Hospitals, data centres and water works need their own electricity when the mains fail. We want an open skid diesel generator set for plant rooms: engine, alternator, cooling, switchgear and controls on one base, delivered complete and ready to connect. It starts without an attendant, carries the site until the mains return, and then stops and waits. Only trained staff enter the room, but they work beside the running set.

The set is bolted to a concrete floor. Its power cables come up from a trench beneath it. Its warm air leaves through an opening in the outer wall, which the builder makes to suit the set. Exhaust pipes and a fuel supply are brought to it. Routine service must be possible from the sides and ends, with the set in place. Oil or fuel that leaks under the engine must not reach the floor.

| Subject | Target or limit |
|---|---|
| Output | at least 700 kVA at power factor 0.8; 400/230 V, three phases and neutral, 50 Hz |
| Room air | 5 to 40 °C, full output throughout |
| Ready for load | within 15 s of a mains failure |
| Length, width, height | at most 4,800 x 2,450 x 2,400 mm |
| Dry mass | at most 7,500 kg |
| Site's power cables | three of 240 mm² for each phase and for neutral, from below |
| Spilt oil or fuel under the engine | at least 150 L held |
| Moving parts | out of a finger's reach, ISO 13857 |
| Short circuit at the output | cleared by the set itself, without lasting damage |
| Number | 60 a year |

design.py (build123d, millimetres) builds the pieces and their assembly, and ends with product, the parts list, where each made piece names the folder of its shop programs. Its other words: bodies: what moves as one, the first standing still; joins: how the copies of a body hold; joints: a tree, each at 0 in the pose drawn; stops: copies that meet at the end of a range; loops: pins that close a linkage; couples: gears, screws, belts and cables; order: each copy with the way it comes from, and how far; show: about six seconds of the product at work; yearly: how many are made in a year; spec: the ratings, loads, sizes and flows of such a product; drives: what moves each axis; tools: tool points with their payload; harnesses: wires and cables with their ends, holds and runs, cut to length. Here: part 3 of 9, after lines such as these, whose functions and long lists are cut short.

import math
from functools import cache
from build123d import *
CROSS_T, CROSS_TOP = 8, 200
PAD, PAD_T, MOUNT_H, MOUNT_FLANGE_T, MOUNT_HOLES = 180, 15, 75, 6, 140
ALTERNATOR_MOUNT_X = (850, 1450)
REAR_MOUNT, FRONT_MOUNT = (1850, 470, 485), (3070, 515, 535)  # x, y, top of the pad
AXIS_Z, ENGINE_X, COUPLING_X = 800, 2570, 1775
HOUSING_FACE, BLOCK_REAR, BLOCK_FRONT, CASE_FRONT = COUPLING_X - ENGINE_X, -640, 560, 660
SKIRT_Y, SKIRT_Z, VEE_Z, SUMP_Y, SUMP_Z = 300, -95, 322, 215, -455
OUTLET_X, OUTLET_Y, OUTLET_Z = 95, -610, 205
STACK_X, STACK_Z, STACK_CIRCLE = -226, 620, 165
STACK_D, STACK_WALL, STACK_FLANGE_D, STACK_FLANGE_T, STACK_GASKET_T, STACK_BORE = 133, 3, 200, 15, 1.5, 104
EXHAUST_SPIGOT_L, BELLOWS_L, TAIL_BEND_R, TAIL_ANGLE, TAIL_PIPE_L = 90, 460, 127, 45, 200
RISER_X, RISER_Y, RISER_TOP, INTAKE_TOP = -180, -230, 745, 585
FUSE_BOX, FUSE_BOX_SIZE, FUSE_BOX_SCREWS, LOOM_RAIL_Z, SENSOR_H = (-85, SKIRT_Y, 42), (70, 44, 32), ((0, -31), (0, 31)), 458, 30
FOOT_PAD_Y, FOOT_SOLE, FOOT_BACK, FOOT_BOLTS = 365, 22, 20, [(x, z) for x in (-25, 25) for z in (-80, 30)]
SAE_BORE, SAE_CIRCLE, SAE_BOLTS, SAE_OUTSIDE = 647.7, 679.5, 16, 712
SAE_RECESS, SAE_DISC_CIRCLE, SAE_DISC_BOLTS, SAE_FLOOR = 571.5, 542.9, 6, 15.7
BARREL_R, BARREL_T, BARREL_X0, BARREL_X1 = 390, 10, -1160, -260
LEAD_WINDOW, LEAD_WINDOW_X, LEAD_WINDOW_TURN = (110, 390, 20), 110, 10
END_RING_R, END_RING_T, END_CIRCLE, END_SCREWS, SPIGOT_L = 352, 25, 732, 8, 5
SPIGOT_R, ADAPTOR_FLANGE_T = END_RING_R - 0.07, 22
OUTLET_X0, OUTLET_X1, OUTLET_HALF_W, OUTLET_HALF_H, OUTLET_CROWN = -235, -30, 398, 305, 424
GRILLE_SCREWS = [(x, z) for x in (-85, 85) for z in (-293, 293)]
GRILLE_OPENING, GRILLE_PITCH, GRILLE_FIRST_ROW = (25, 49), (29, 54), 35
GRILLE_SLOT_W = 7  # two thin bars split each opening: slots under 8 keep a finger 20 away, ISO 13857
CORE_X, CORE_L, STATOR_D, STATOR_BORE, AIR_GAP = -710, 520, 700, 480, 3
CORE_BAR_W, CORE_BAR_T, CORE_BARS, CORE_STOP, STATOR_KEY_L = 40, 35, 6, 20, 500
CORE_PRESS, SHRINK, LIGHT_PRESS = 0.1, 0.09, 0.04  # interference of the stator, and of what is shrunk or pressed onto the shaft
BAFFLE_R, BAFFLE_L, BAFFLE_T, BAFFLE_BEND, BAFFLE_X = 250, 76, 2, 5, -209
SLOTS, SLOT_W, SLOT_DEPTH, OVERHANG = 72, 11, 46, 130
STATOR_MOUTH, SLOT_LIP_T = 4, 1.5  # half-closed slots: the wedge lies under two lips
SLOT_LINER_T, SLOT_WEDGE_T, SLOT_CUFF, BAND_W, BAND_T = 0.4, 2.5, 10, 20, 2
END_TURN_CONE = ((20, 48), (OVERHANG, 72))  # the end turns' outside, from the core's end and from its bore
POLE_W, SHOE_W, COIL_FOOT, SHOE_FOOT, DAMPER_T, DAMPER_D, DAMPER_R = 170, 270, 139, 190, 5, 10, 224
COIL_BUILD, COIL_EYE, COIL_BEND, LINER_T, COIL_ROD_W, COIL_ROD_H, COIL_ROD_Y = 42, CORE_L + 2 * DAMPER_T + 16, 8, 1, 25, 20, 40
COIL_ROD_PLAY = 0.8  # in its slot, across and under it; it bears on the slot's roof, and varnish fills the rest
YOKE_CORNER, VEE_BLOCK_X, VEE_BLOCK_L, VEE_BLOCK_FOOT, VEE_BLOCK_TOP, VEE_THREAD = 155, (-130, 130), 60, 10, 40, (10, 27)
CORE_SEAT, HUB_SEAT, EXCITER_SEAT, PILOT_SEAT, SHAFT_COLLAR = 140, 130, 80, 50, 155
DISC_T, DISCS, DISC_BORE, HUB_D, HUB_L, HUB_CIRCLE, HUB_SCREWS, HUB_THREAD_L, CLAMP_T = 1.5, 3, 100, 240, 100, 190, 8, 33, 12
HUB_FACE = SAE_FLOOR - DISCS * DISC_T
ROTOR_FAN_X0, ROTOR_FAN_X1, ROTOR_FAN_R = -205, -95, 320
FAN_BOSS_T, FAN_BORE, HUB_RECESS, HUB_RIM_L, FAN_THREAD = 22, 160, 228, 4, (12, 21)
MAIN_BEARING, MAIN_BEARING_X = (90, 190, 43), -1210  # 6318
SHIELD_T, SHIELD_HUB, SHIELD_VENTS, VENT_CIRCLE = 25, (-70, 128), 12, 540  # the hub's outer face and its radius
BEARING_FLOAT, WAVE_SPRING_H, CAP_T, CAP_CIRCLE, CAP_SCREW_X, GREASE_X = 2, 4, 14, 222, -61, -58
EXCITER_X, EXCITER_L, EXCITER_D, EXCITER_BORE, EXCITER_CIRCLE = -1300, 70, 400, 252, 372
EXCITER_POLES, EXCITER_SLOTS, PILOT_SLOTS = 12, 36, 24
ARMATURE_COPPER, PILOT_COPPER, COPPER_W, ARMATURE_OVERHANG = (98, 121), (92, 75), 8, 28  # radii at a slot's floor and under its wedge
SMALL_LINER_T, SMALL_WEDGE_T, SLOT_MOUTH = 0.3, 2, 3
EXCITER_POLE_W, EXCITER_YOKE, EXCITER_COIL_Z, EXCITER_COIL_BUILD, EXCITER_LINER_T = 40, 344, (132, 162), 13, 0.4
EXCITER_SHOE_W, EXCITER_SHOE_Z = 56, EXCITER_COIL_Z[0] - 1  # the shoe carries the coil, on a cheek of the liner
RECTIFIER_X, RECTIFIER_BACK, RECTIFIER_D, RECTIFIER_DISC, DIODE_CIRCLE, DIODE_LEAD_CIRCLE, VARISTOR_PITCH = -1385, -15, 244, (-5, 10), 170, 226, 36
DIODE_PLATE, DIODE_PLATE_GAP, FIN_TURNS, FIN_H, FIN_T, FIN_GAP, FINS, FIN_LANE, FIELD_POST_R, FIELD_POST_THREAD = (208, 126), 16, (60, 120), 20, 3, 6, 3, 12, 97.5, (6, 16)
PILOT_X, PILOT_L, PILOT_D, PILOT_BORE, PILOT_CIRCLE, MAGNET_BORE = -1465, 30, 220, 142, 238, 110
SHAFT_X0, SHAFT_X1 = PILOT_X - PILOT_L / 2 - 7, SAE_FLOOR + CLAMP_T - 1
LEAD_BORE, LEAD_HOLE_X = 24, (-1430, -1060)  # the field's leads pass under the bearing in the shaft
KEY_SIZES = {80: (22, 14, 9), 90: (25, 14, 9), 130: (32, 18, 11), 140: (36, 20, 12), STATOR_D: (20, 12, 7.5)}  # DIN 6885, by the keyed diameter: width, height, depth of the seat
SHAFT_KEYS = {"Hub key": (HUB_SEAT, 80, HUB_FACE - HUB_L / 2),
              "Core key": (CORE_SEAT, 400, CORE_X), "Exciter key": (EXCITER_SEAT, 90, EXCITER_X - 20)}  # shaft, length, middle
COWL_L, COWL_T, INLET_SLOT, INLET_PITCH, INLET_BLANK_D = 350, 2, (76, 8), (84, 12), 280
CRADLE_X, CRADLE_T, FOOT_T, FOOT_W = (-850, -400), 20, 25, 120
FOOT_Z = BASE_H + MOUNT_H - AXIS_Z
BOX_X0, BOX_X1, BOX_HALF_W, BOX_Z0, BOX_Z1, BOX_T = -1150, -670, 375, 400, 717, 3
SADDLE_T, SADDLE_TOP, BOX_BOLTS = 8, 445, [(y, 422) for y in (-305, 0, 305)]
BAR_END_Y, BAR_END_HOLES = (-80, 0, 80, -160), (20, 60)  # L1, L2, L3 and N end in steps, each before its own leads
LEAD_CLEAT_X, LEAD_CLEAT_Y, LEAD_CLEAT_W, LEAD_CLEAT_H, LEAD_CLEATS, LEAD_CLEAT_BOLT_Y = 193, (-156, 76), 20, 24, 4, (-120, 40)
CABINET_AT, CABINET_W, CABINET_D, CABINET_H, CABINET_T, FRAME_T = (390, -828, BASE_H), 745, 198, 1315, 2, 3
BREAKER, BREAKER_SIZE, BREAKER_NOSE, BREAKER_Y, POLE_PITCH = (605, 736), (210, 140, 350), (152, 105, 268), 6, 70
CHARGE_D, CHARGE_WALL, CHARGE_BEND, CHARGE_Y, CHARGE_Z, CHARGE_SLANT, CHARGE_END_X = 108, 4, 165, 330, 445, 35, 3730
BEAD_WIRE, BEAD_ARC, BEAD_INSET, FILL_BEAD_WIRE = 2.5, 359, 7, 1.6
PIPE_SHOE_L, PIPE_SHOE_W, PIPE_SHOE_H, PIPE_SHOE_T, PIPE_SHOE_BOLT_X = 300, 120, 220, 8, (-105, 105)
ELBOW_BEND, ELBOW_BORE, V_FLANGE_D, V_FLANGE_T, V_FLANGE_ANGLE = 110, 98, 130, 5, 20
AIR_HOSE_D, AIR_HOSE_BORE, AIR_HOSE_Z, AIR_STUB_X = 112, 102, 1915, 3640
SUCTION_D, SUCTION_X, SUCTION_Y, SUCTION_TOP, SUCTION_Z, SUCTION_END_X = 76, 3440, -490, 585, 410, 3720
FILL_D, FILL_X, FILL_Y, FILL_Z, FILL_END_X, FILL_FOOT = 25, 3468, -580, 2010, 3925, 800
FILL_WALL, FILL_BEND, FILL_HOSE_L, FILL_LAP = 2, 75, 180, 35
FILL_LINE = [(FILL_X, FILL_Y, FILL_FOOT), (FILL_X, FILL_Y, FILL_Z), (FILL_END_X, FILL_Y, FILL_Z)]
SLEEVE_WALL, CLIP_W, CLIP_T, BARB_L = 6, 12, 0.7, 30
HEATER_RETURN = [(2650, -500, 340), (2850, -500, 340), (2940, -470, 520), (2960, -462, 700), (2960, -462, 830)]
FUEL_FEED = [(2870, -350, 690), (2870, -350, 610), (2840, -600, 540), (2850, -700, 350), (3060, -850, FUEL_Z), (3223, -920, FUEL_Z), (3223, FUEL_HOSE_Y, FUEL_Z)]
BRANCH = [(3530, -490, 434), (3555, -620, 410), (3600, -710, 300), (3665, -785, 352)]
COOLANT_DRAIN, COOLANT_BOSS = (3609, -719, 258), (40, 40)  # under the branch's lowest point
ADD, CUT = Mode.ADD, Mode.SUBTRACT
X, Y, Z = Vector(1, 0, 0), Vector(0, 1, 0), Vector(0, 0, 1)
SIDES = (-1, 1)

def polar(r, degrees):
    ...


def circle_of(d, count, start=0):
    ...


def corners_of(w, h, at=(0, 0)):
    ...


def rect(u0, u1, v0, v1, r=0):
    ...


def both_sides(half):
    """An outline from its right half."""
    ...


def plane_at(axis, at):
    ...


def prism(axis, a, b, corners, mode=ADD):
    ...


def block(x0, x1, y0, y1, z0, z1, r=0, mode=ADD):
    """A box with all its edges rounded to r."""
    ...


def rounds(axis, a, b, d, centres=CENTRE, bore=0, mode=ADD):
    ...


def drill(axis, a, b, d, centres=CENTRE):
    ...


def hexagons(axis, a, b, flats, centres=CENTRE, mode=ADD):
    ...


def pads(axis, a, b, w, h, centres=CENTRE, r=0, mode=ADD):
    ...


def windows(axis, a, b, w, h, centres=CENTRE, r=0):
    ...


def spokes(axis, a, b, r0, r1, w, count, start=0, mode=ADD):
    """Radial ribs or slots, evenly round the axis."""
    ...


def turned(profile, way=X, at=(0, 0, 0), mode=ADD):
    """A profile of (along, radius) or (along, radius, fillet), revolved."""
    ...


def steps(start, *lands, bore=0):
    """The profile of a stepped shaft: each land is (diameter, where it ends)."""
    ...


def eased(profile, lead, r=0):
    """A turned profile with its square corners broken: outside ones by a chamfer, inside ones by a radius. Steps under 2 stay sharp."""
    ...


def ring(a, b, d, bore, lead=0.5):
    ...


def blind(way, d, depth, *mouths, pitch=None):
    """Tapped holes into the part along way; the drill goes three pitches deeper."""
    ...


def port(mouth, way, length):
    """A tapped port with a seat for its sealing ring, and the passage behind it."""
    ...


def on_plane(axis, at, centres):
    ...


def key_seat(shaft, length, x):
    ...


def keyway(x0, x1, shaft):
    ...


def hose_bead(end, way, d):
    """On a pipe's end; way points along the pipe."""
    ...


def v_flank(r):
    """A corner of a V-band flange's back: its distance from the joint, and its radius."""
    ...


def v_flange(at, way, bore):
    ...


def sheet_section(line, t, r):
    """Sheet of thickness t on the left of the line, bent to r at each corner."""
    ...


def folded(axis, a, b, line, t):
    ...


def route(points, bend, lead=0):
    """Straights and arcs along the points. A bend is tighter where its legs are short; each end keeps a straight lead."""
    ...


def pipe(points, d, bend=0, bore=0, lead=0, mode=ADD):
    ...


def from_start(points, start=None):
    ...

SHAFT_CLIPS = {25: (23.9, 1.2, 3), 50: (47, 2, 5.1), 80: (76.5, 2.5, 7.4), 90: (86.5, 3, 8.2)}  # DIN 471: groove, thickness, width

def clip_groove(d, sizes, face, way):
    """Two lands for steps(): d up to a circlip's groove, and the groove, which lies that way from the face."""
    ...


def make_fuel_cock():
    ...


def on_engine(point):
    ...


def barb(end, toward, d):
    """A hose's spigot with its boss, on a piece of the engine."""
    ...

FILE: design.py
def make_feed_pump():
    """Fuel feed pump on the block's side, with its line toward the filters."""
    x, y, z = on_engine(FUEL_FEED[0])
    with BuildPart() as part:
        block(x - 30, x + 60, y - 30, -SKIRT_Y - 16, z + 15, z + 130, 12)
        rounds("Y", y, -SKIRT_Y, 60, [(x + 15, z + 85)])
        turned([(0, 0), (0, 22), (48, 22, 8), (48, 0)], -Y, (x, y, z + 95))
        pipe([(x + 35, y, z + 125), (x + 35, y, z + 260), (BLOCK_FRONT, y, z + 260)], 14, 30)
        pipe([(x + 45, y - 10, z + 20), (x + 45, y - 10, z - 60), (x + 115, y - 10, z - 60), (x + 115, y - 10, z + 100), (x + 115, -SKIRT_Y, z + 100)], 10, 20)
        barb(FUEL_FEED[0], FUEL_FEED[1], 16)
    return part.part


def make_leak_off_line():
    """Its origin is on the gear case's side."""
    with BuildPart() as part:
        pipe([(0, 0, 0), (0, -22, 0), (0, -22, -130), (50, -22, -130), (50, -22, -50), (50, 0, -50)], 10, 12)
        hexagons("Y", -8, 0, 17, [(0, 0), (50, -50)])
    return part.part


def make_spill_hose():
    """Brings the injection pumps' spill from the gallery's rear end to the feed pump."""
    y, pump = -SKIRT_Y - 30, on_engine(FUEL_FEED[0]).X - 30
    with BuildPart() as part:
        pipe([(-590, -SKIRT_Y, 40), (-590, y, 40), (-500, y, -30), (-250, y, -50), (50, y, -5), (pump, y, -5)], 12, 400, 8, 5)
    return part.part


def make_preheater_elbow():
    x, y, z = on_engine(HEATER_RETURN[-1])
    with BuildPart() as part:
        pipe([(x, y, z), (x, y, 96), (BLOCK_FRONT, y, 96)], 34, 25)
        rounds("Z", z - BARB_L, z, 22, [(x, y)])
        hexagons("Z", z + 2, z + 22, 38, [(x, y)])
        hexagons("X", x + 45, x + 70, 38, [(y, 96)])
        pipe([(x, y, z - BARB_L), (x, y, 96), (BLOCK_FRONT, y, 96)], 16, 25, mode=CUT)
    return part.part


def make_loom_rail():
    with BuildPart() as part:
        block(-400, 500, -6, 6, LOOM_RAIL_Z - 4, LOOM_RAIL_Z)
        rounds("Z", VEE_Z, LOOM_RAIL_Z - 4, 10, [(x, 0) for x in (-385, 40, 440)])
    return part.part


def make_sensor():
    with BuildPart() as part:
        hexagons("Z", 0, 10, 22)
        rounds("Z", 10, SENSOR_H, 18)
    return part.part



FOOT_WALL, FOOT_AXIS = REAR_MOUNT[1] - FOOT_PAD_Y, AXIS_Z - REAR_MOUNT[2] - MOUNT_H
FOOT_PLAN = both_sides([(62, -55), (66, FOOT_WALL)])


def rear_foot_casting():
    wall, top = FOOT_WALL, FOOT_AXIS + 65
    with BuildPart() as pocket:
        prism("X", -60, 60, [(-60, FOOT_SOLE + 1), (wall - FOOT_BACK - 2, FOOT_SOLE + 6), (wall - FOOT_BACK - 2, top + 20), (-60, top + 20)])
        prism("Z", 0, top + 20, both_sides([(52, -60), (48, wall)]), Mode.INTERSECT)
        fillet([e for e in pocket.edges() if e.center().Y > -60 and e.center().Z < top], 6)
    with BuildPart() as part:
        prism("X", -70, 70, [(-55, 0), (wall, 0), (wall, top), (wall - 35, top - 1, 8), (-55, 30, 8)])
        prism("Z", 0, top, FOOT_PLAN, Mode.INTERSECT)
        add(pocket.part, mode=CUT)
    return part.part


def make_rear_foot():
    """Its origin is on its mount; the flywheel housing lies toward +y. The mould parts at its back."""
    with BuildPart() as part:
        add(rear_foot_casting())
        turned(steps(0, (22, FOOT_SOLE), (42, FOOT_SOLE + 10)), Z, mode=CUT)
        for x, z in FOOT_BOLTS:
            turned(steps(0, (17.5, FOOT_BACK), (34, FOOT_BACK + 3)), -Y, (x, FOOT_WALL, FOOT_AXIS + z), CUT)
    return part.part


def make_fuse_box():
    w, h, depth = FUSE_BOX_SIZE
    with BuildPart() as part:
        pads("Y", 0, depth, w, h, r=5)
        fillet(part.faces().sort_by(Axis.Y)[-1].edges(), 3)
        pads("Y", 0, 4, 20, h + 34, r=6)
        drill("Y", 0, 4, 6.6, FUSE_BOX_SCREWS)
    return part.part


def make_exhaust_flange(t):
    with BuildPart() as part:
        rounds("Z", 0, t, STACK_FLANGE_D, bore=STACK_BORE)
        drill("Z", 0, t, 13.5, circle_of(STACK_CIRCLE, 4, 45))
    return part.part


def make_exhaust_bellows():
    folds = [(290 + 24 * i + dz, *corner) for i in range(6) for dz, *corner in ((0, 80), (2, 95, 4), (12, 95, 4), (14, 80))]
    end = [(BELLOWS_L - 15, 80), (BELLOWS_L, STACK_D / 2), (BELLOWS_L, STACK_D / 2 - STACK_WALL), (BELLOWS_L - 17, 77)]
    with BuildPart() as part:
        add(make_exhaust_flange(STACK_FLANGE_T))
        turned([(STACK_FLANGE_T, 56), (STACK_FLANGE_T, 59), (80, 59), (130, 84), (275, 84), (275, 80), *folds, *end, (130, 77), (80, 56)], Z)
    return part.part


def make_tail_bend():
    with BuildPart() as part:
        with BuildSketch():
            Circle(STACK_D / 2)
            Circle(STACK_D / 2 - STACK_WALL, mode=CUT)
        revolve(axis=Axis((-TAIL_BEND_R, 0, 0), -Y), revolution_arc=TAIL_ANGLE)
    return part.part


def charge_line(side):
    """The charge pipe's corners, from the compressor's outlet to the cooler, and the way of its slant."""
    x, y = ENGINE_X - side * OUTLET_X, -side * OUTLET_Y
    knee = Vector(x, y, CHARGE_Z + (-OUTLET_Y - CHARGE_Y) / math.tan(math.radians(CHARGE_SLANT)))
    low = Vector(x, side * CHARGE_Y, CHARGE_Z)
    return Vector(x, y, AXIS_Z + OUTLET_Z), knee, low, Vector(CHARGE_END_X, side * CHARGE_Y, CHARGE_Z), (low - knee).normalized()


def charge_elbow_line():
    top, knee, _, _, slant = charge_line(-1)
    return from_start([top, knee, knee + slant * 90])


def make_charge_elbow():
    line = charge_elbow_line()
    with BuildPart() as part:
        pipe(line, CHARGE_D, ELBOW_BEND, ELBOW_BORE)
        v_flange(line[0], -Z, CHARGE_D - 4)
        fillet([e for e in part.edges() if abs((e @ 0.3).Z + v_flank(CHARGE_D / 2)[0]) < 0.01], 2.5)
        hose_bead(line[2], (line[1] - line[2]).normalized(), CHARGE_D)
    return part.part


def charge_pipe_line(side):
    _, knee, low, end, slant = charge_line(side)
    return from_start([knee + slant * 120, low, end])


def make_charge_pipe(side):
    with BuildPart() as part:
        pipe(charge_pipe_line(side), CHARGE_D, CHARGE_BEND, CHARGE_D - 2 * CHARGE_WALL)
    return part.part


def make_pipe_bead(d=CHARGE_D, wire=BEAD_WIRE):
    """A wire ring, welded round a pipe's end. The hose's clip sits behind it."""
    with BuildPart() as part:
        with BuildSketch(Plane.XZ):
            with Locations(((d + wire) / 2, 0)):
                Circle(wire / 2)
        revolve(axis=Axis.Z, revolution_arc=BEAD_ARC)
    return part.part


def make_pipe_shoe():
    """Welded under a charge pipe and bolted to the base, it takes the boost's thrust; the hump hose takes the engine's movement."""
    end = PIPE_SHOE_L / 2
    with BuildPart() as part:
        folded("Y", -PIPE_SHOE_W / 2, PIPE_SHOE_W / 2, [(-end, PIPE_SHOE_H), (-end, 0), (end, 0), (end, PIPE_SHOE_H)], PIPE_SHOE_T)
        drill("X", -end, end, CHARGE_D, [(0, CHARGE_Z - CROSS_TOP)])
        drill("Z", 0, PIPE_SHOE_T, 13.5, [(x, 0) for x in PIPE_SHOE_BOLT_X])
    return part.part


def make_hump_hose():
    r = CHARGE_D / 2
    with BuildPart() as part:
        turned([(0, r), (0, r + SLEEVE_WALL), (38, r + SLEEVE_WALL), (55, r + 20, 12), (72, r + SLEEVE_WALL), (110, r + SLEEVE_WALL), (110, r)], Z)
    return part.part


def make_v_band():
    (a, r0), (b, r1) = v_flank(CHARGE_D / 2 + 3), v_flank(V_FLANGE_D / 2)
    with BuildPart() as part:
        turned([(-a - CLIP_T, r0), (-b - CLIP_T, r1 + CLIP_T), (b + CLIP_T, r1 + CLIP_T), (a + CLIP_T, r0), (a, r0), (b, r1), (-b, r1), (-a, r0)], Z)
        rounds("Z", -14, 14, 2 * (r1 + CLIP_T), bore=2 * r1)
        rounds("X", -35, 35, 6, [(-r1 - 3.3, 0)])
    return part.part


def air_hose_line(side):
    x, y = ENGINE_X + RISER_X, -side * RISER_Y
    return [(x, y, AXIS_Z + RISER_TOP - 70), (x, y, 1832), (3050, y, 1840), (3540, y, AIR_HOSE_Z), (AIR_STUB_X + 70, y, AIR_HOSE_Z)]


def make_air_hose():
    """Wire-wound hose from the charge cooler to an intake manifold."""
    line, bend, rib_pitch, cuff = from_start(air_hose_line(-1)), 170, 28, 85
    path = route(line, bend)
    with BuildPart() as rib:  # rings for the helix
        turned([(-7, AIR_HOSE_D / 2 - 2), (-3, AIR_HOSE_D / 2 + 4), (3, AIR_HOSE_D / 2 + 4), (7, AIR_HOSE_D / 2 - 2)], Z)
    along = [(cuff + i * rib_pitch) / path.length for i in range(int((path.length - 2 * cuff) / rib_pitch) + 1)]
    with BuildPart() as part:
        pipe(line, AIR_HOSE_D, bend, AIR_HOSE_BORE)
        with Locations(*[Plane(path.position_at(s), x_dir=(Y + Y.cross(path.tangent_at(s))), z_dir=path.tangent_at(s)).location for s in along]):
            add(rib.part)
    return part.part


def make_fill_pipe():
    with BuildPart() as part:
        pipe(from_start(FILL_LINE), FILL_D, FILL_BEND, FILL_D - 2 * FILL_WALL)
    return part.part


SUCTION_LINE = [(SUCTION_X, SUCTION_Y, SUCTION_TOP), (SUCTION_X, SUCTION_Y, 470), (3590, SUCTION_Y, SUCTION_Z), (SUCTION_END_X, SUCTION_Y, SUCTION_Z)]
BRANCH_WAY = (Vector(*BRANCH[-1]) - Vector(*BRANCH[-2])).normalized()


def make_suction_pipe(as_cast=False):
    """From the radiator to the coolant pump. Its branch, for a remote cooler, is cast shut, and has the circuit's drain."""
    main, branch, (drain,) = (from_start(points, SUCTION_LINE[0]) for points in (SUCTION_LINE, BRANCH, [COOLANT_DRAIN]))
    with BuildPart() as part:
        pipe(main, SUCTION_D, 90)
        pipe(branch, SUCTION_D - 4, 55)
        hose_bead(main[0], -Z, SUCTION_D)
        hose_bead(main[-1], -X, SUCTION_D)
        turned(steps(0, COOLANT_BOSS), Z, drain)
        pipe(main, SUCTION_D - 10, 90, mode=CUT)
        pipe([*branch[:-1], branch[-1] - BRANCH_WAY * 6], SUCTION_D - 14, 55, mode=CUT)
        if not as_cast:
            port(drain, Z, COOLANT_BOSS[1])
    return part.part


def make_coolant_cock():  # with a tail for a drain hose
    with BuildPart() as part:
        add(make_fuel_cock())
        rounds("X", -85 - BARB_L, -85, 16, bore=12)
    return part.part


# ================================================================ Alternator

END_HOLES = circle_of(END_CIRCLE, END_SCREWS, 180 / END_SCREWS)
EXCITER_HOLES, EXCITER_TURNS = circle_of(EXCITER_CIRCLE, 4, 45), [Rot(360 * i / EXCITER_POLES, 0, 0) for i in range(EXCITER_POLES)]
DAMPER_HOLES = [polar(DAMPER_R, 90 * pole + 11 * i) for pole in range(4) for i in range(-2, 3)]
HUB_HOLES, CAP_HOLES, PILOT_HOLES = circle_of(HUB_CIRCLE, HUB_SCREWS, 180 / HUB_SCREWS), circle_of(CAP_CIRCLE, 4, 45), circle_of(PILOT_CIRCLE, 4, 45)
POLES, CORE_BAR_TURNS = [Rot(90 * i, 0, 0) for i in range(4)], [Rot(180 + 360 * (i - 0.5) / CORE_BARS, 0, 0) for i in range(CORE_BARS)]
KEYED_BAR_TURNS, STATOR_KEY_TOP = CORE_BAR_TURNS[2::3], STATOR_D / 2 + KEY_SIZES[STATOR_D][2]
VEE_BLOCKS = [pole * Rot(45, 0, 0) * Pos(x, 0, 0) for pole in POLES for x in VEE_BLOCK_X]

VEE_APEX, CORE_BAR_BACK = math.sqrt(2) * (POLE_W / 2 + COIL_BUILD + LINER_T), math.sqrt((BARREL_R - BARREL_T) ** 2 - (CORE_BAR_W / 2) ** 2)
VEE_SECTION = both_sides([(VEE_BLOCK_FOOT, VEE_BLOCK_FOOT), (VEE_BLOCK_TOP, VEE_BLOCK_TOP)])
DAMPER_L, COIL_ROD_L = CORE_L + 2 * DAMPER_T + 6, COIL_EYE + 2 * COIL_BUILD
BAFFLE_LINE = [(0, BAFFLE_R), (0, BAFFLE_R + 18), (BAFFLE_L - 16, END_RING_R - 28), (BAFFLE_L - 15, END_RING_R - BAFFLE_T - 0.1), (BAFFLE_L, END_RING_R - BAFFLE_T - 0.1)]
CENTRE_HOLE = [(0, 0), (0, 6.6), (6, 3.15), (14, 3.15), (14, 0)]  # DIN 332 A 6.3
FAN_FACE, FAN_SPIGOT, ROTOR_FAN_HOLES, DISC_D = HUB_FACE - HUB_L - ROTOR_FAN_X0, HUB_RECESS - 0.08, circle_of(HUB_CIRCLE, HUB_SCREWS), SAE_RECESS - 0.1
BEARING_SEAT, EXCITER_BOSS_X, EXCITER_BOSS_D = MAIN_BEARING_X - BARREL_X0, EXCITER_X + EXCITER_L / 2 - BARREL_X0, 44
EXCITER_REGISTER, PILOT_END = EXCITER_D + 0.35, PILOT_X - PILOT_L / 2 - EXCITER_X + EXCITER_L / 2
LID_SCREWS = [(x, y) for x in (BOX_X0 + 16, BOX_X1 - 16) for y in (-330, 0, 330)]
BAR_X = [CABINET_AT[0] + BREAKER[0] + i * POLE_PITCH for i in (-1, 0, 1, -2)]  # L1, L2, L3, N
LEAD_Y = [end - back for end in BAR_END_Y for back in BAR_END_HOLES]  # each for a lower and an upper lead
LEAD_CLEAT_BOLTS = [(LEAD_CLEAT_X, y) for y in LEAD_CLEAT_BOLT_Y]
PLATE_HOLES, VARISTOR_HOLES = [polar(DIODE_CIRCLE / 2, half + a) for half in (0, 180) for a in FIN_TURNS], corners_of(DIODE_CIRCLE, VARISTOR_PITCH)
FIELD_POSTS, FIN_BANK_W = [polar(FIELD_POST_R, half + a) for half in (0, 180) for a in FIN_TURNS], FIN_LANE + 2 * (FINS * (FIN_T + FIN_GAP) - FIN_GAP)
FIN_SLOTS = [s * ((FIN_LANE - FIN_GAP) / 2 + i * (FIN_T + FIN_GAP)) for s in SIDES for i in range(1, FINS)]
RECTIFIER_SLEEVE, RECTIFIER_NOTCH, NOTCH_W = EXCITER_X - EXCITER_L / 2 - RECTIFIER_X, 18, KEY_SIZES[EXCITER_SEAT][0] + 0.1
CRADLE_EARTH = (-395, -315)
COWL_X = BARREL_X0 - 3
COWL_SCREW_X = BARREL_X0 - 14


def make_barrel():
    length, width, r = LEAD_WINDOW
    angle = math.degrees(width / 2 / (BARREL_R - BARREL_T / 2))
    with BuildPart() as part:
        rounds("X", 0, BARREL_X1 - BARREL_X0, 2 * BARREL_R, bore=2 * (BARREL_R - BARREL_T))
        prism("X", LEAD_WINDOW_X - length / 2, LEAD_WINDOW_X + length / 2, [(0, 0), *(polar(2 * BARREL_R, 90 + LEAD_WINDOW_TURN + s * angle) for s in SIDES)], CUT)  # the stator's leads rise here
        fillet([e for e in part.edges().filter_by(GeomType.LINE) if e.length < BARREL_T + 1 and e.center().Z > BARREL_R / 2], r)
    return part.part


def make_end_ring(stock=0):
    with BuildPart() as part:
        rounds("X", 0, END_RING_T, 2 * (BARREL_R - BARREL_T), bore=2 * (END_RING_R - stock))
        drill("X", 0, END_RING_T, 12, END_HOLES)
    return part.part


def make_core_bar(keyed=False):
    """Flat bar, bored in the welded frame up to a stop for the core. Cooling air passes between the bars."""
    end, w = CORE_L / 2 + CORE_STOP, KEY_SIZES[STATOR_D][0]
    with BuildPart() as part:
        block(-end, end, -CORE_BAR_W / 2, CORE_BAR_W / 2, CORE_BAR_BACK - CORE_BAR_T, CORE_BAR_BACK)
        turned(steps(-end, (STATOR_D + 1, -CORE_L / 2), (STATOR_D, CORE_L / 2)), mode=CUT)
        if keyed:
            windows("Z", 0, STATOR_KEY_TOP, STATOR_KEY_L, w, r=w / 2 - 0.1)
    return part.part


def make_air_baffle():
    """Leads the air from behind the core to the fan's eye. Its axis is z, from the fan toward the stator."""
    with BuildPart() as part:
        turned(sheet_section(BAFFLE_LINE, BAFFLE_T, BAFFLE_BEND), Z)
    return part.part


def make_cradle():
    sole = FOOT_Z + FOOT_T
    with BuildPart() as part:
        prism("X", -CRADLE_T / 2, CRADLE_T / 2, both_sides([(250, -440), (290, sole), (425, sole), (400, -60, 10), (370, -60)]))
        drill("X", -CRADLE_T, CRADLE_T, 2 * BARREL_R)
        drill("X", -CRADLE_T, CRADLE_T, 12, [CRADLE_EARTH])
    return part.part


def make_lifting_lug():
    with BuildPart() as part:
        prism("X", -8, 8, both_sides([(125, 350), (125, 385, 15), (60, BARREL_R + 42, 60)]))
        windows("X", -8, 8, 90, 40, [(0, BARREL_R + 2)], 15)
        drill("X", -8, 8, 2 * BARREL_R)
    return part.part


def make_foot_rail():
    span = ALTERNATOR_MOUNT_X[1] - ALTERNATOR_MOUNT_X[0]
    with BuildPart() as part:
        pads("Z", 0, FOOT_T, span + 110, FOOT_W, r=10)
        drill("Z", 0, FOOT_T, 22, [(s * span / 2, 0) for s in SIDES])
    return part.part


def outlet_section(x0, x1, inset, half_w, mode):
    h, crown = OUTLET_HALF_H - 2 * inset, OUTLET_CROWN - inset
    with BuildSketch(plane_at("X", x0)) as sketch:
        with BuildLine():
            for s in SIDES:
                ThreePointArc((s * half_w, s * h), (0, s * crown), (-s * half_w, s * h))
                Line((s * half_w, -h), (s * half_w, h))
        make_face()
    extrude(sketch.sketch, x1 - x0, dir=X, mode=mode)


def make_adaptor():
    """Fan housing with an air outlet on each side. SAE 0 adaptor: spigot 647.6, sixteen holes on 679.5."""
    mid, r, t = (OUTLET_X0 + OUTLET_X1) / 2, BARREL_R + 4, ADAPTOR_FLANGE_T
    rear, front, bore = BARREL_X1 - SPIGOT_L, (SAE_BORE - 0.1) / 2, END_RING_R - 12
    with BuildPart() as part:
        turned([(rear, 0), (rear, SPIGOT_R - 1), (rear + 1, SPIGOT_R), (BARREL_X1, SPIGOT_R), (BARREL_X1, r), (-12, r, 5), (-12, SAE_OUTSIDE / 2 + 5, 5), (0, SAE_OUTSIDE / 2 + 5),
                (0, front), (SPIGOT_L - 1, front), (SPIGOT_L, front - 1), (SPIGOT_L, 0)])
        outlet_section(OUTLET_X0, OUTLET_X1, 0, OUTLET_HALF_W, ADD)
        outlet_section(OUTLET_X0 + 10, OUTLET_X1 - 10, 12, OUTLET_HALF_W - 14, CUT)
        windows("Y", -OUTLET_HALF_W, OUTLET_HALF_W, OUTLET_X1 - OUTLET_X0 - 24, 2 * OUTLET_HALF_H - 54, [(mid, 0)], 12)
        turned([(rear, 0), (rear, bore), (BARREL_X1 + t, bore), (BARREL_X1 + t, BARREL_R - 10, 4), (-t, BARREL_R - 10, 6), (-t, 306), (SPIGOT_L, 306), (SPIGOT_L, 0)], mode=CUT)
        drill("X", BARREL_X1, BARREL_X1 + t, 13.5, END_HOLES)
        drill("X", -t, 0, 13.5, circle_of(SAE_CIRCLE, SAE_BOLTS, 180 / SAE_BOLTS))
        for s in SIDES:
            blind(Y * -s, 6, 12, *((mid + x, s * OUTLET_HALF_W, z) for x, z in GRILLE_SCREWS))
    return part.part


def stator_stack(d):
    """Two notches in every lamination take the keys that hold it against a short circuit's torque."""
    r, (w, h, _) = STATOR_BORE / 2, KEY_SIZES[STATOR_D]
    rounds("X", -CORE_L / 2, CORE_L / 2, d, bore=STATOR_BORE)
    spokes("X", -CORE_L / 2, CORE_L / 2, r + SLOT_LIP_T, r + SLOT_DEPTH, SLOT_W, SLOTS, mode=CUT)
    spokes("X", -CORE_L / 2, CORE_L / 2, r - 2, r + 2 * SLOT_LIP_T, STATOR_MOUTH, SLOTS, mode=CUT)
    spokes("X", -CORE_L / 2, CORE_L / 2, STATOR_KEY_TOP - h - 0.4, BARREL_R, w, len(KEYED_BAR_TURNS), mode=CUT)


def make_stator_core():
    with BuildPart() as part:
        stator_stack(STATOR_D + CORE_PRESS)
    return part.part


def rotor_shaft_profile():
    bore, _, width = MAIN_BEARING
    pilot, exciter, journal = PILOT_SEAT + LIGHT_PRESS, EXCITER_SEAT + LIGHT_PRESS, bore + 0.02  # the bearing's seat is m5
    return eased(steps(
        SHAFT_X0,
        *clip_groove(PILOT_SEAT - 0.1, SHAFT_CLIPS[PILOT_SEAT], PILOT_X - PILOT_L / 2, -1), (pilot, PILOT_X + PILOT_L / 2), (70, RECTIFIER_X + RECTIFIER_BACK - 9),
        *clip_groove(EXCITER_SEAT - 0.1, SHAFT_CLIPS[EXCITER_SEAT], RECTIFIER_X + RECTIFIER_BACK, -1), (exciter, EXCITER_X + EXCITER_L / 2),
        *clip_groove(bore - 0.2, SHAFT_CLIPS[bore], MAIN_BEARING_X, -1), (journal, MAIN_BEARING_X + width), (108, -1100),
        (CORE_SEAT - 4, CORE_X - CORE_L / 2 - 2), (CORE_SEAT + SHRINK, CORE_X + CORE_L / 2), (SHAFT_COLLAR, HUB_FACE - HUB_L),
        (HUB_SEAT + SHRINK, HUB_FACE - 2), (DISC_BORE - 0.06, SHAFT_X1)), 1.5, 1)


def make_outlet_grille():
    (w, h), (across, up) = GRILLE_OPENING, GRILLE_PITCH
    openings = [((i - 2.5) * across, s * (GRILLE_FIRST_ROW + up * k)) for i in range(6) for k in range(5) for s in SIDES]
    with BuildPart() as part:
        pads("Y", -2, 0, OUTLET_X1 - OUTLET_X0, 2 * OUTLET_HALF_H, r=5)
        windows("Y", -4, 2, GRILLE_SLOT_W, h, [(x + i * (w - GRILLE_SLOT_W) / 2, z) for x, z in openings for i in (-1, 0, 1)])
        drill("Y", -2, 0, 6.6, GRILLE_SCREWS)
    return part.part


def make_slot_insulation():
    """The slots' liners, with the wedges under their lips and the sheets on the core's ends."""
    r, end, t = STATOR_BORE / 2, CORE_L / 2, SLOT_LINER_T
    with BuildPart() as part:  # all in one piece
        spokes("X", -end - SLOT_CUFF, end + SLOT_CUFF, r + SLOT_LIP_T, r + SLOT_DEPTH, SLOT_W, SLOTS)
        for s in SIDES:
            rounds("X", s * end, s * (end + 1), STATOR_BORE + 2 * (SLOT_DEPTH + SLOT_CUFF), bore=STATOR_BORE)
        spokes("X", -end - SLOT_CUFF, end + SLOT_CUFF, r + SLOT_LIP_T + SLOT_WEDGE_T, r + SLOT_DEPTH - t, SLOT_W - 2 * t, SLOTS, mode=CUT)
    return part.part


def make_stator_winding():
    """Three phases in star, two layers, two-thirds pitch: 12 turns in series, four paths."""
    r, end, t, ((x0, r0), (x1, r1)) = STATOR_BORE / 2, CORE_L / 2, SLOT_LINER_T, END_TURN_CONE
    with BuildPart() as part:
        spokes("X", -end - x0 - 5, end + x0 + 5, r + SLOT_LIP_T + SLOT_WEDGE_T, r + SLOT_DEPTH - t, SLOT_W - 2 * t, SLOTS)
        for s in SIDES:
            turned([(end + x0, r + 2), (end + x0, r + r0), (end + x1, r + r1, 24), (end + x1, r + 10, 24)], X * s)
    return part.part


def make_winding_band():
    """Braces the end turns against the forces of a short circuit."""
    (x0, r0), (x1, r1) = END_TURN_CONE
    x, r, rise = CORE_L / 2 + x0, STATOR_BORE / 2 + r0, BAND_W * (r1 - r0) / (x1 - x0)
    with BuildPart() as part:
        turned([(x, r), (x + BAND_W, r + rise), (x + BAND_W, r + rise + BAND_T), (x, r + BAND_T)])
    return part.part


def make_rotor_shaft():
    r, end = LEAD_BORE / 2, LEAD_HOLE_X[1] + LEAD_BORE / 2 + 1
    with BuildPart() as part:
        turned(rotor_shaft_profile())
        for key in SHAFT_KEYS.values():
            key_seat(*key)
        turned([(SHAFT_X0, 0), (SHAFT_X0, r + 2), (SHAFT_X0 + 3.5, r), (end, r), (end, 0)], mode=CUT)
        turned(CENTRE_HOLE, -X, (SHAFT_X1, 0, 0), CUT)
        drill("Y", 0, SHAFT_COLLAR, LEAD_BORE - 2, [(x, 0) for x in LEAD_HOLE_X])
    return part.part


def pole_punching(length, bore):
    with BuildSketch(plane_at("X", -length / 2)) as sketch:
        Rectangle(230, 230)
        Rectangle(2 * YOKE_CORNER, 2 * YOKE_CORNER, rotation=45, mode=Mode.INTERSECT)
        with PolarLocations(SHOE_FOOT + 30, 4):
            Rectangle(60, SHOE_W)
        Rectangle(2 * SHOE_FOOT, POLE_W)
        Rectangle(POLE_W, 2 * SHOE_FOOT)
        Circle(STATOR_BORE / 2 - AIR_GAP, mode=Mode.INTERSECT)
        Circle(bore / 2, mode=CUT)
        with Locations(*DAMPER_HOLES):
            Circle(DAMPER_D / 2 + 0.1, mode=CUT)
        with PolarLocations(SHOE_FOOT + (COIL_ROD_H - COIL_ROD_PLAY) / 2, 4), Locations(*((0, s * COIL_ROD_Y) for s in SIDES)):
            Rectangle(COIL_ROD_H + COIL_ROD_PLAY, COIL_ROD_W + COIL_ROD_PLAY, mode=CUT)
    extrude(sketch.sketch, length, dir=X)


def make_rotor_core(blank=False):
    with BuildPart() as part:
        pole_punching(CORE_L, CORE_SEAT - 0.3 * blank)
        keyway(-CORE_L, CORE_L, CORE_SEAT)
        drill("X", CORE_L / 2 - 2, CORE_L, CORE_SEAT + 3)  # the last sheets clear the shaft's fillet
        for at in [] if blank else VEE_BLOCKS:
            blind(-at.z_axis.direction, *VEE_THREAD, (at * Pos(0, 0, YOKE_CORNER)).position)
    return part.part


def make_damper_plate():
    with BuildPart() as part:
        pole_punching(DAMPER_T, SHAFT_COLLAR + 10)
    return part.part


def make_rod(d, length):
    with BuildPart() as part:
        rounds("X", -length / 2, length / 2, d)
    return part.part


def make_coil_rod():
    """Flat bar through a pole's shoe. Its ends carry the field coil's end turns at speed."""
    with BuildPart() as part:
        pads("X", -COIL_ROD_L / 2, COIL_ROD_L / 2, COIL_ROD_W, COIL_ROD_H)
    return part.part


def round_pole(z0, z1, inner, outer):
    """A band round a pole, between two distances from it."""
    pads("Z", z0, z1, COIL_EYE + 2 * outer, POLE_W + 2 * outer, r=COIL_BEND + outer)
    windows("Z", z0, z1, COIL_EYE + 2 * inner, POLE_W + 2 * inner, r=COIL_BEND + inner)


def make_pole_liner():
    with BuildPart() as part:
        round_pole(COIL_FOOT - 4, SHOE_FOOT, 0, LINER_T)
        round_pole(SHOE_FOOT - LINER_T, SHOE_FOOT, 0, COIL_BUILD)
        pads("Z", COIL_FOOT - 2, SHOE_FOOT, VEE_BLOCK_L + 20, LINER_T, [(x, s * (POLE_W / 2 + COIL_BUILD + LINER_T / 2)) for x in VEE_BLOCK_X for s in SIDES])  # flaps under the vee blocks
    return part.part


def make_field_coil():
    """Wound clockwise on the north poles and anticlockwise on the south poles, so that short links join them in series."""
    with BuildPart() as part:
        round_pole(COIL_FOOT, SHOE_FOOT - LINER_T, LINER_T, COIL_BUILD)
    return part.part


def make_vee_block():
    """Wedges two field coils against their bulging at speed. Its origin is where their sides would meet."""
    with BuildPart() as part:
        prism("X", -VEE_BLOCK_L / 2, VEE_BLOCK_L / 2, VEE_SECTION)
        drill("Z", 0, VEE_BLOCK_TOP, 11)
    return part.part


def make_rotor_fan():
    """Bolted to the back of the steel coupling hub. Its spigot lies in the hub's recess, and tightens there as it warms."""
    plate, back, r, bore = ROTOR_FAN_X1 - ROTOR_FAN_X0, FAN_FACE - FAN_BOSS_T, FAN_SPIGOT / 2, FAN_BORE / 2
    with BuildPart() as part:
        turned([(back, bore), (back, r), (plate - 10, r + 40), (plate - 10, ROTOR_FAN_R), (plate, ROTOR_FAN_R), (plate, r, 1.5), (FAN_FACE - 0.8, r), (FAN_FACE, r - 0.8), (FAN_FACE, bore)])
        spokes("X", 5, plate - 5, 190, ROTOR_FAN_R - 8, 8, 12, 15)
        fillet([e for e in part.edges().filter_by(GeomType.LINE) if abs(e.center().X - plate + 10) < 0.01], 4)
        drill("X", back, FAN_FACE, 13.5, ROTOR_FAN_HOLES)
    return part.part


def make_coupling_hub():
    rim = -HUB_L - HUB_RIM_L
    with BuildPart() as part:
        turned(eased([(-HUB_L, HUB_SEAT / 2), (-HUB_L, HUB_RECESS / 2), (rim, HUB_RECESS / 2), (rim, HUB_D / 2), (0, HUB_D / 2), (0, HUB_SEAT / 2)], 1, 0.8))
        blind(-X, 20, HUB_THREAD_L, *on_plane("X", 0, HUB_HOLES))
        blind(X, *FAN_THREAD, *on_plane("X", -HUB_L, ROTOR_FAN_HOLES))
        keyway(-HUB_L, 0, HUB_SEAT)
    return part.part


def make_coupling_disc(stock=0):
    """SAE 18 disc: 571.4 across, six holes on 542.9."""
    with BuildPart() as part:
        rounds("X", 0, DISC_T, DISC_D + 2 * stock, bore=DISC_BORE - 2 * stock)
        drill("X", 0, DISC_T, 17, circle_of(SAE_DISC_CIRCLE, SAE_DISC_BOLTS))
        drill("X", 0, DISC_T, 20.5, HUB_HOLES)
    return part.part


def make_disc_clamp():
    with BuildPart() as part:
        rounds("X", 0, CLAMP_T, HUB_D, bore=DISC_BORE + 0.5)
        drill("X", 0, CLAMP_T, 22, HUB_HOLES)
    return part.part


def make_end_shield():
    """Its origin is on the barrel's end. The bearing slides in an H7 seat, where an O-ring keeps it from creeping."""
    (_, outside, width), (back, hub), t = MAIN_BEARING, SHIELD_HUB, SHIELD_T
    seat, floor, middle = (outside + 0.03) / 2, BEARING_SEAT - WAVE_SPRING_H, BEARING_SEAT + width / 2
    with BuildPart() as rib:
        prism("Y", -6, 6, [(-t + 2, hub - 5), (-t - 24, hub - 5), (-t - 24, hub + 40), (-t + 2, END_RING_R - 10)])
    with BuildPart() as part:
        turned([(SPIGOT_L, 0), (SPIGOT_L, hub), (-8, hub + 6, 6), (-8, 330, 6), (SPIGOT_L, 336), (SPIGOT_L, SPIGOT_R - 1), (SPIGOT_L - 1, SPIGOT_R), (0, SPIGOT_R),
                (0, BARREL_R), (-t, BARREL_R), (-t, hub, 10), (back, hub), (back, 0)])
        with Locations(*[Rot(360 * (i + 0.5) / SHIELD_VENTS, 0, 0) for i in range(SHIELD_VENTS)]):
            add(rib.part)
        rounds("X", EXCITER_BOSS_X - 4, -t, EXCITER_BOSS_D, EXCITER_HOLES)
        drill("X", EXCITER_BOSS_X - 4, EXCITER_BOSS_X, EXCITER_REGISTER)
        drill("X", -t, 0, 110, circle_of(VENT_CIRCLE, SHIELD_VENTS))
        turned([(back, 0), (back, 45.5), (back + 8, 45.5), (back + 8, 80, 2), (floor, 80), (floor, seat), (SPIGOT_L - 3, seat), (SPIGOT_L, seat + 1), (SPIGOT_L, 0)], mode=CUT)
        drill("X", middle - 2.7, middle + 2.7, outside + 6.6)
        drill("X", -t, 0, 13.5, END_HOLES)
        drill("X", back, SPIGOT_L, 9, CAP_HOLES)
        drill("X", back, CAP_SCREW_X, 15, CAP_HOLES)
        blind(X, 10, 24, *on_plane("X", EXCITER_BOSS_X, EXCITER_HOLES))
        for pole in POLES:
            blind(-pole.z_axis.direction, 6, 12, (pole * Pos(COWL_SCREW_X - BARREL_X0, 0, BARREL_R)).position)
        blind(-Z, 8, 8, (GREASE_X, 0, hub - 2), pitch=1)
        turned(steps(70, (5, hub - 2), (14, hub + 1)), Z, (GREASE_X, 0, 0), CUT)
    return part.part


def make_bearing_cap():
    """Keeps the grease from the windings, and stops the bearing's float."""
    outside, nose = MAIN_BEARING[1], BEARING_SEAT + MAIN_BEARING[2] + BEARING_FLOAT - SPIGOT_L
    with BuildPart() as part:
        turned(eased([(nose, 84), (nose, outside / 2 - 0.1), (0, outside / 2 - 0.1), (0, 124), (CAP_T, 124), (CAP_T, 54.5), (4, 54.5), (4, 84, 3)], 1, 0.8))
        drill("X", 0, CAP_T, 8, CAP_HOLES)
    return part.part


def make_wave_spring():
    """Five waves, drawn 0.2 into the outer ring that it loads."""
    t, waves, points = 0.8, 5, 40
    rise = (WAVE_SPRING_H + 0.2 - t) / 2
    with BuildPart() as part:
        with BuildLine() as rims:
            for r in (84, 94.85):
                Spline(*[(*polar(r, 360 * i / points), rise * (1 - math.cos(2 * math.pi * waves * i / points))) for i in range(points)], periodic=True)
        extrude(Face.make_surface_from_curves(*rims.edges()), t, dir=Z)
    return part.part


def make_exciter_field_core():
    r = EXCITER_BORE / 2
    with BuildPart() as part:
        rounds("X", -EXCITER_L / 2, EXCITER_L / 2, EXCITER_D, bore=EXCITER_YOKE)
        spokes("X", -EXCITER_L / 2, EXCITER_L / 2, r - 5, 180, EXCITER_POLE_W, EXCITER_POLES)
        spokes("X", -EXCITER_L / 2, EXCITER_L / 2, r - 5, EXCITER_SHOE_Z, EXCITER_SHOE_W, EXCITER_POLES)
        drill("X", -EXCITER_L, EXCITER_L, EXCITER_BORE)
        drill("X", -EXCITER_L, EXCITER_L, 11, EXCITER_HOLES)
    return part.part


def round_exciter_pole(z0, z1, inner, outer, bend=3):
    """A band round a pole of the exciter, between two distances from it."""
    for off, mode in ((outer, ADD), (inner, CUT)):
        pads("Z", z0, z1, EXCITER_L + 2 * (bend + off), EXCITER_POLE_W + 2 * off, r=bend + off, mode=mode)


def make_exciter_liner():
    """Aramid paper round each pole and along the yoke, with a cheek on each shoe that the coil is wound against."""
    t, yoke = EXCITER_LINER_T, EXCITER_YOKE
    with BuildPart() as sleeve:
        round_exciter_pole(EXCITER_SHOE_Z, yoke / 2 + 1, 0, t)
        round_exciter_pole(EXCITER_SHOE_Z, EXCITER_COIL_Z[0], 0, t + EXCITER_COIL_BUILD)
    with BuildPart() as part:  # all in one piece
        rounds("X", -EXCITER_L / 2, EXCITER_L / 2, yoke + 1, bore=yoke - 2 * t)
        spokes("X", -EXCITER_L, EXCITER_L, yoke / 2 - 10, yoke / 2 + 10, EXCITER_POLE_W, EXCITER_POLES, mode=CUT)
        with Locations(*EXCITER_TURNS):
            add(sleeve.part)
        rounds("X", -EXCITER_L, EXCITER_L, yoke, mode=Mode.INTERSECT)
    return part.part


def make_exciter_field_coil():
    with BuildPart() as part:
        round_exciter_pole(*EXCITER_COIL_Z, EXCITER_LINER_T, EXCITER_LINER_T + EXCITER_COIL_BUILD)
    return part.part


def lined(copper):
    """A slot's radii at its floor and under its lips, from those of its copper."""
    floor, top = copper
    way = math.copysign(1, top - floor)
    return floor - way * SMALL_LINER_T, top + way * SMALL_WEDGE_T


def half_closed_slots(length, copper, count):
    floor, lips = lined(copper)
    spokes("X", -length, length, *sorted((floor, lips)), COPPER_W + 2 * SMALL_LINER_T, count, mode=CUT)
    spokes("X", -length, length, lips - 5, lips + 5, SLOT_MOUTH, count, mode=CUT)


def make_small_insulation(length, copper, count):
    """The liners of half-closed slots, with the wedges under their lips and the sheets on the core's ends."""
    (r0, r1), end = sorted(lined(copper)), length / 2
    with BuildPart() as part:  # all in one piece
        spokes("X", -end - 3, end + 3, r0, r1, COPPER_W + 2 * SMALL_LINER_T, count)
        for s in SIDES:
            rounds("X", s * end, s * (end + 1), 2 * r1 + 3, bore=2 * r0 - 3)
        spokes("X", -length, length, *sorted(copper), COPPER_W, count, mode=CUT)
    return part.part


def make_exciter_armature_core(stock=0):
    with BuildPart() as part:
        rounds("X", -EXCITER_L / 2, EXCITER_L / 2, EXCITER_BORE - 2, bore=EXCITER_SEAT - stock)
        half_closed_slots(EXCITER_L, ARMATURE_COPPER, EXCITER_SLOTS)
        keyway(-EXCITER_L, EXCITER_L, EXCITER_SEAT)
        drill("X", EXCITER_L / 2 - 1.5, EXCITER_L, EXCITER_SEAT + 2.5)  # the last sheets clear the shaft's fillet
    return part.part


def slot_winding(length, copper, count, overhang):
    r0, r1 = sorted(copper)
    spokes("X", -length / 2 - 6, length / 2 + 6, r0, r1, COPPER_W, count)
    for s in SIDES:
        turned([(length / 2 + 4, r0 - 2), (length / 2 + 4, r1 + 1), (length / 2 + overhang, r1 + 1, 6), (length / 2 + overhang, r0 - 2, 6)], X * s)


def make_exciter_armature_winding():
    with BuildPart() as part:
        slot_winding(EXCITER_L, ARMATURE_COPPER, EXCITER_SLOTS, ARMATURE_OVERHANG)
    return part.part


def make_armature_band():
    """Holds the end turns in at speed."""
    bore = 2 * (ARMATURE_COPPER[1] + 1)
    with BuildPart() as part:
        rounds("X", EXCITER_L / 2 + 4, EXCITER_L / 2 + ARMATURE_OVERHANG - 6, bore + 2 * BAND_T, bore=bore)
    return part.part


def make_rectifier_hub():
    """The exciter's key drives it by a notch; the armature's six leads pass through its rim."""
    sleeve, (a, b) = RECTIFIER_SLEEVE, RECTIFIER_DISC
    with BuildPart() as part:
        turned(eased(steps(RECTIFIER_BACK, (110, a), (RECTIFIER_D, b), (110, sleeve), bore=EXCITER_SEAT), 0.5, 1))
        block(RECTIFIER_NOTCH, sleeve, -NOTCH_W / 2, NOTCH_W / 2, 0, 60, mode=CUT)
        drill("X", a, b, 6.2, PLATE_HOLES)
        drill("X", a, b, 8, circle_of(DIODE_LEAD_CIRCLE, 6, 30))
    return part.part


def diode_plate_blank(a, b, mode=ADD):
    d, bore = DIODE_PLATE
    with BuildSketch(plane_at("X", a)) as sketch:
        Circle(d / 2)
        Circle(bore / 2, mode=CUT)
        with Locations((0, (DIODE_PLATE_GAP - d) / 2)):
            Rectangle(2 * d, d, mode=CUT)
    extrude(sketch.sketch, b - a, dir=X, mode=mode)


def make_diode_plate():
    """Heat sink of three diodes. Two banks of fins throw air out of the pilot housing's windows; each has a post for a field lead."""
    a, b, r = RECTIFIER_BACK, RECTIFIER_DISC[0], DIODE_PLATE[0] / 2 + 5
    with BuildPart() as bank:
        pads("X", a - FIN_H, a, r, FIN_BANK_W, [(r / 2, 0)])
        windows("X", a - FIN_H, a, r, FIN_GAP, [(r / 2, v) for v in FIN_SLOTS])
        windows("X", a - FIN_H, a, DIODE_CIRCLE, FIN_LANE)
        drill("X", a - FIN_H, a, FIN_LANE, [(DIODE_CIRCLE / 2, 0)])
    with BuildPart() as part:
        rounds("X", a, b, 3 * r)
        with Locations(*[Rot(turn, 0, 0) for turn in FIN_TURNS]):
            add(bank.part)
        diode_plate_blank(a - FIN_H, b, Mode.INTERSECT)
        drill("X", a, b, 8, circle_of(DIODE_CIRCLE, 6, 30)[:3])
        drill("X", a, b, 6.6, PLATE_HOLES[:2])
        drill("X", a, b, 4, VARISTOR_HOLES[1::2])
        blind(X, *FIELD_POST_THREAD, *on_plane("X", a - FIN_H, FIELD_POSTS[:2]))
    return part.part


def make_varistor():
    with BuildPart() as part:
        pads("X", -1, 0, 10, VARISTOR_PITCH + 10, r=3)
        turned([(-7, 0), (-7, 12, 2), (0, 12), (0, 0)])
        drill("X", -1, 0, 4.3, [(0, s * VARISTOR_PITCH / 2) for s in SIDES])
    return part.part


@cache
def make_diode():
    with BuildPart() as part:
        hexagons("Z", 0, 5, 17)
        turned(steps(-9, (8, 0), (14, 13), (4, 24)), Z)
    return part.part


def make_pilot_housing():
    """Its origin is on the exciter's core, which centres it and whose screws hold it."""
    end, seat, register = PILOT_END, PILOT_D / 2, EXCITER_REGISTER / 2
    stop = end + PILOT_L
    with BuildPart() as part:
        turned([(0, 174), (0, register), (4, register), (4, register + 8), (-30, register + 8), (-30, 172), (stop + 6, 138, 20), (end + 0.3, 130),
                (end + 0.3, seat + 1), (end + 2, seat), (stop, seat), (stop, 104), (stop + 8, 104), (stop + 12, 128, 6), (-28, 162, 6), (-22, 174)])
        drill("X", -30, 0, 11, EXCITER_HOLES)
        blind(X, 6, 15, *on_plane("X", end + 0.3, PILOT_HOLES))
        windows("Y", -EXCITER_D, EXCITER_D, 44, 110, [(-64, 0)], 10)
        windows("Z", -EXCITER_D, EXCITER_D, 44, 110, [(-64, 0)], 10)
    return part.part


def make_pilot_clamp():
    with BuildPart() as part:
        rounds("X", -4, 0, 260, bore=PILOT_D - 16)
        drill("X", -4, 0, 6.6, PILOT_HOLES)
    return part.part


def make_pilot_core(stock=0):
    with BuildPart() as part:
        rounds("X", -PILOT_L / 2, PILOT_L / 2, PILOT_D + SHRINK + stock, bore=PILOT_BORE)
        half_closed_slots(PILOT_L, PILOT_COPPER, PILOT_SLOTS)
    return part.part


def make_pilot_winding():
    with BuildPart() as part:
        slot_winding(PILOT_L, PILOT_COPPER, PILOT_SLOTS, 14)
    return part.part


def make_pilot_hub():
    with BuildPart() as part:
        turned(ring(-PILOT_L / 2, PILOT_L / 2, MAGNET_BORE - 0.1, PILOT_SEAT, 1))
    return part.part


def make_pilot_magnet():  # eight poles
    with BuildPart() as part:
        rounds("X", -PILOT_L / 2, PILOT_L / 2, PILOT_BORE - 2, bore=MAGNET_BORE)
    return part.part


def make_cowl():
    with BuildPart() as part:
        rounds("X", -COWL_L, 0, 2 * (BARREL_R + COWL_T) + 0.4, bore=2 * BARREL_R + 0.4)
        for axis in "YZ":
            drill(axis, -2 * BARREL_R, 2 * BARREL_R, 6.6, [(COWL_SCREW_X - COWL_X, 0)])
    return part.part


def make_inlet_grille():
    """Blank over the pilot exciter and the shaft's end. Slots of 8 keep a finger 20 away, ISO 13857."""
    (w, h), (across, up) = INLET_SLOT, INLET_PITCH
    field = [((i + 0.5) * across, k * up) for i in range(-4, 4) for k in range(-30, 31)]
    slots = [(y, z) for y, z in field if math.hypot(abs(y) - w / 2, abs(z) - h / 2) > INLET_BLANK_D / 2 and math.hypot(abs(y) + w / 2, abs(z) + h / 2) < BARREL_R - 10]
    with BuildPart() as part:
        rounds("X", -COWL_T, 0, 2 * (BARREL_R + COWL_T))
        windows("X", -2 * COWL_T, COWL_T, w, h, slots)
    return part.part


def make_saddle():
    half = BOX_HALF_W - BOX_T
    with BuildPart() as part:
        prism("X", -SADDLE_T / 2, SADDLE_T / 2, rect(-half, half, 150, SADDLE_TOP))
        drill("X", -SADDLE_T, SADDLE_T, 2 * BARREL_R)
        drill("X", -SADDLE_T, SADDLE_T, 12, BOX_BOLTS)
    return part.part
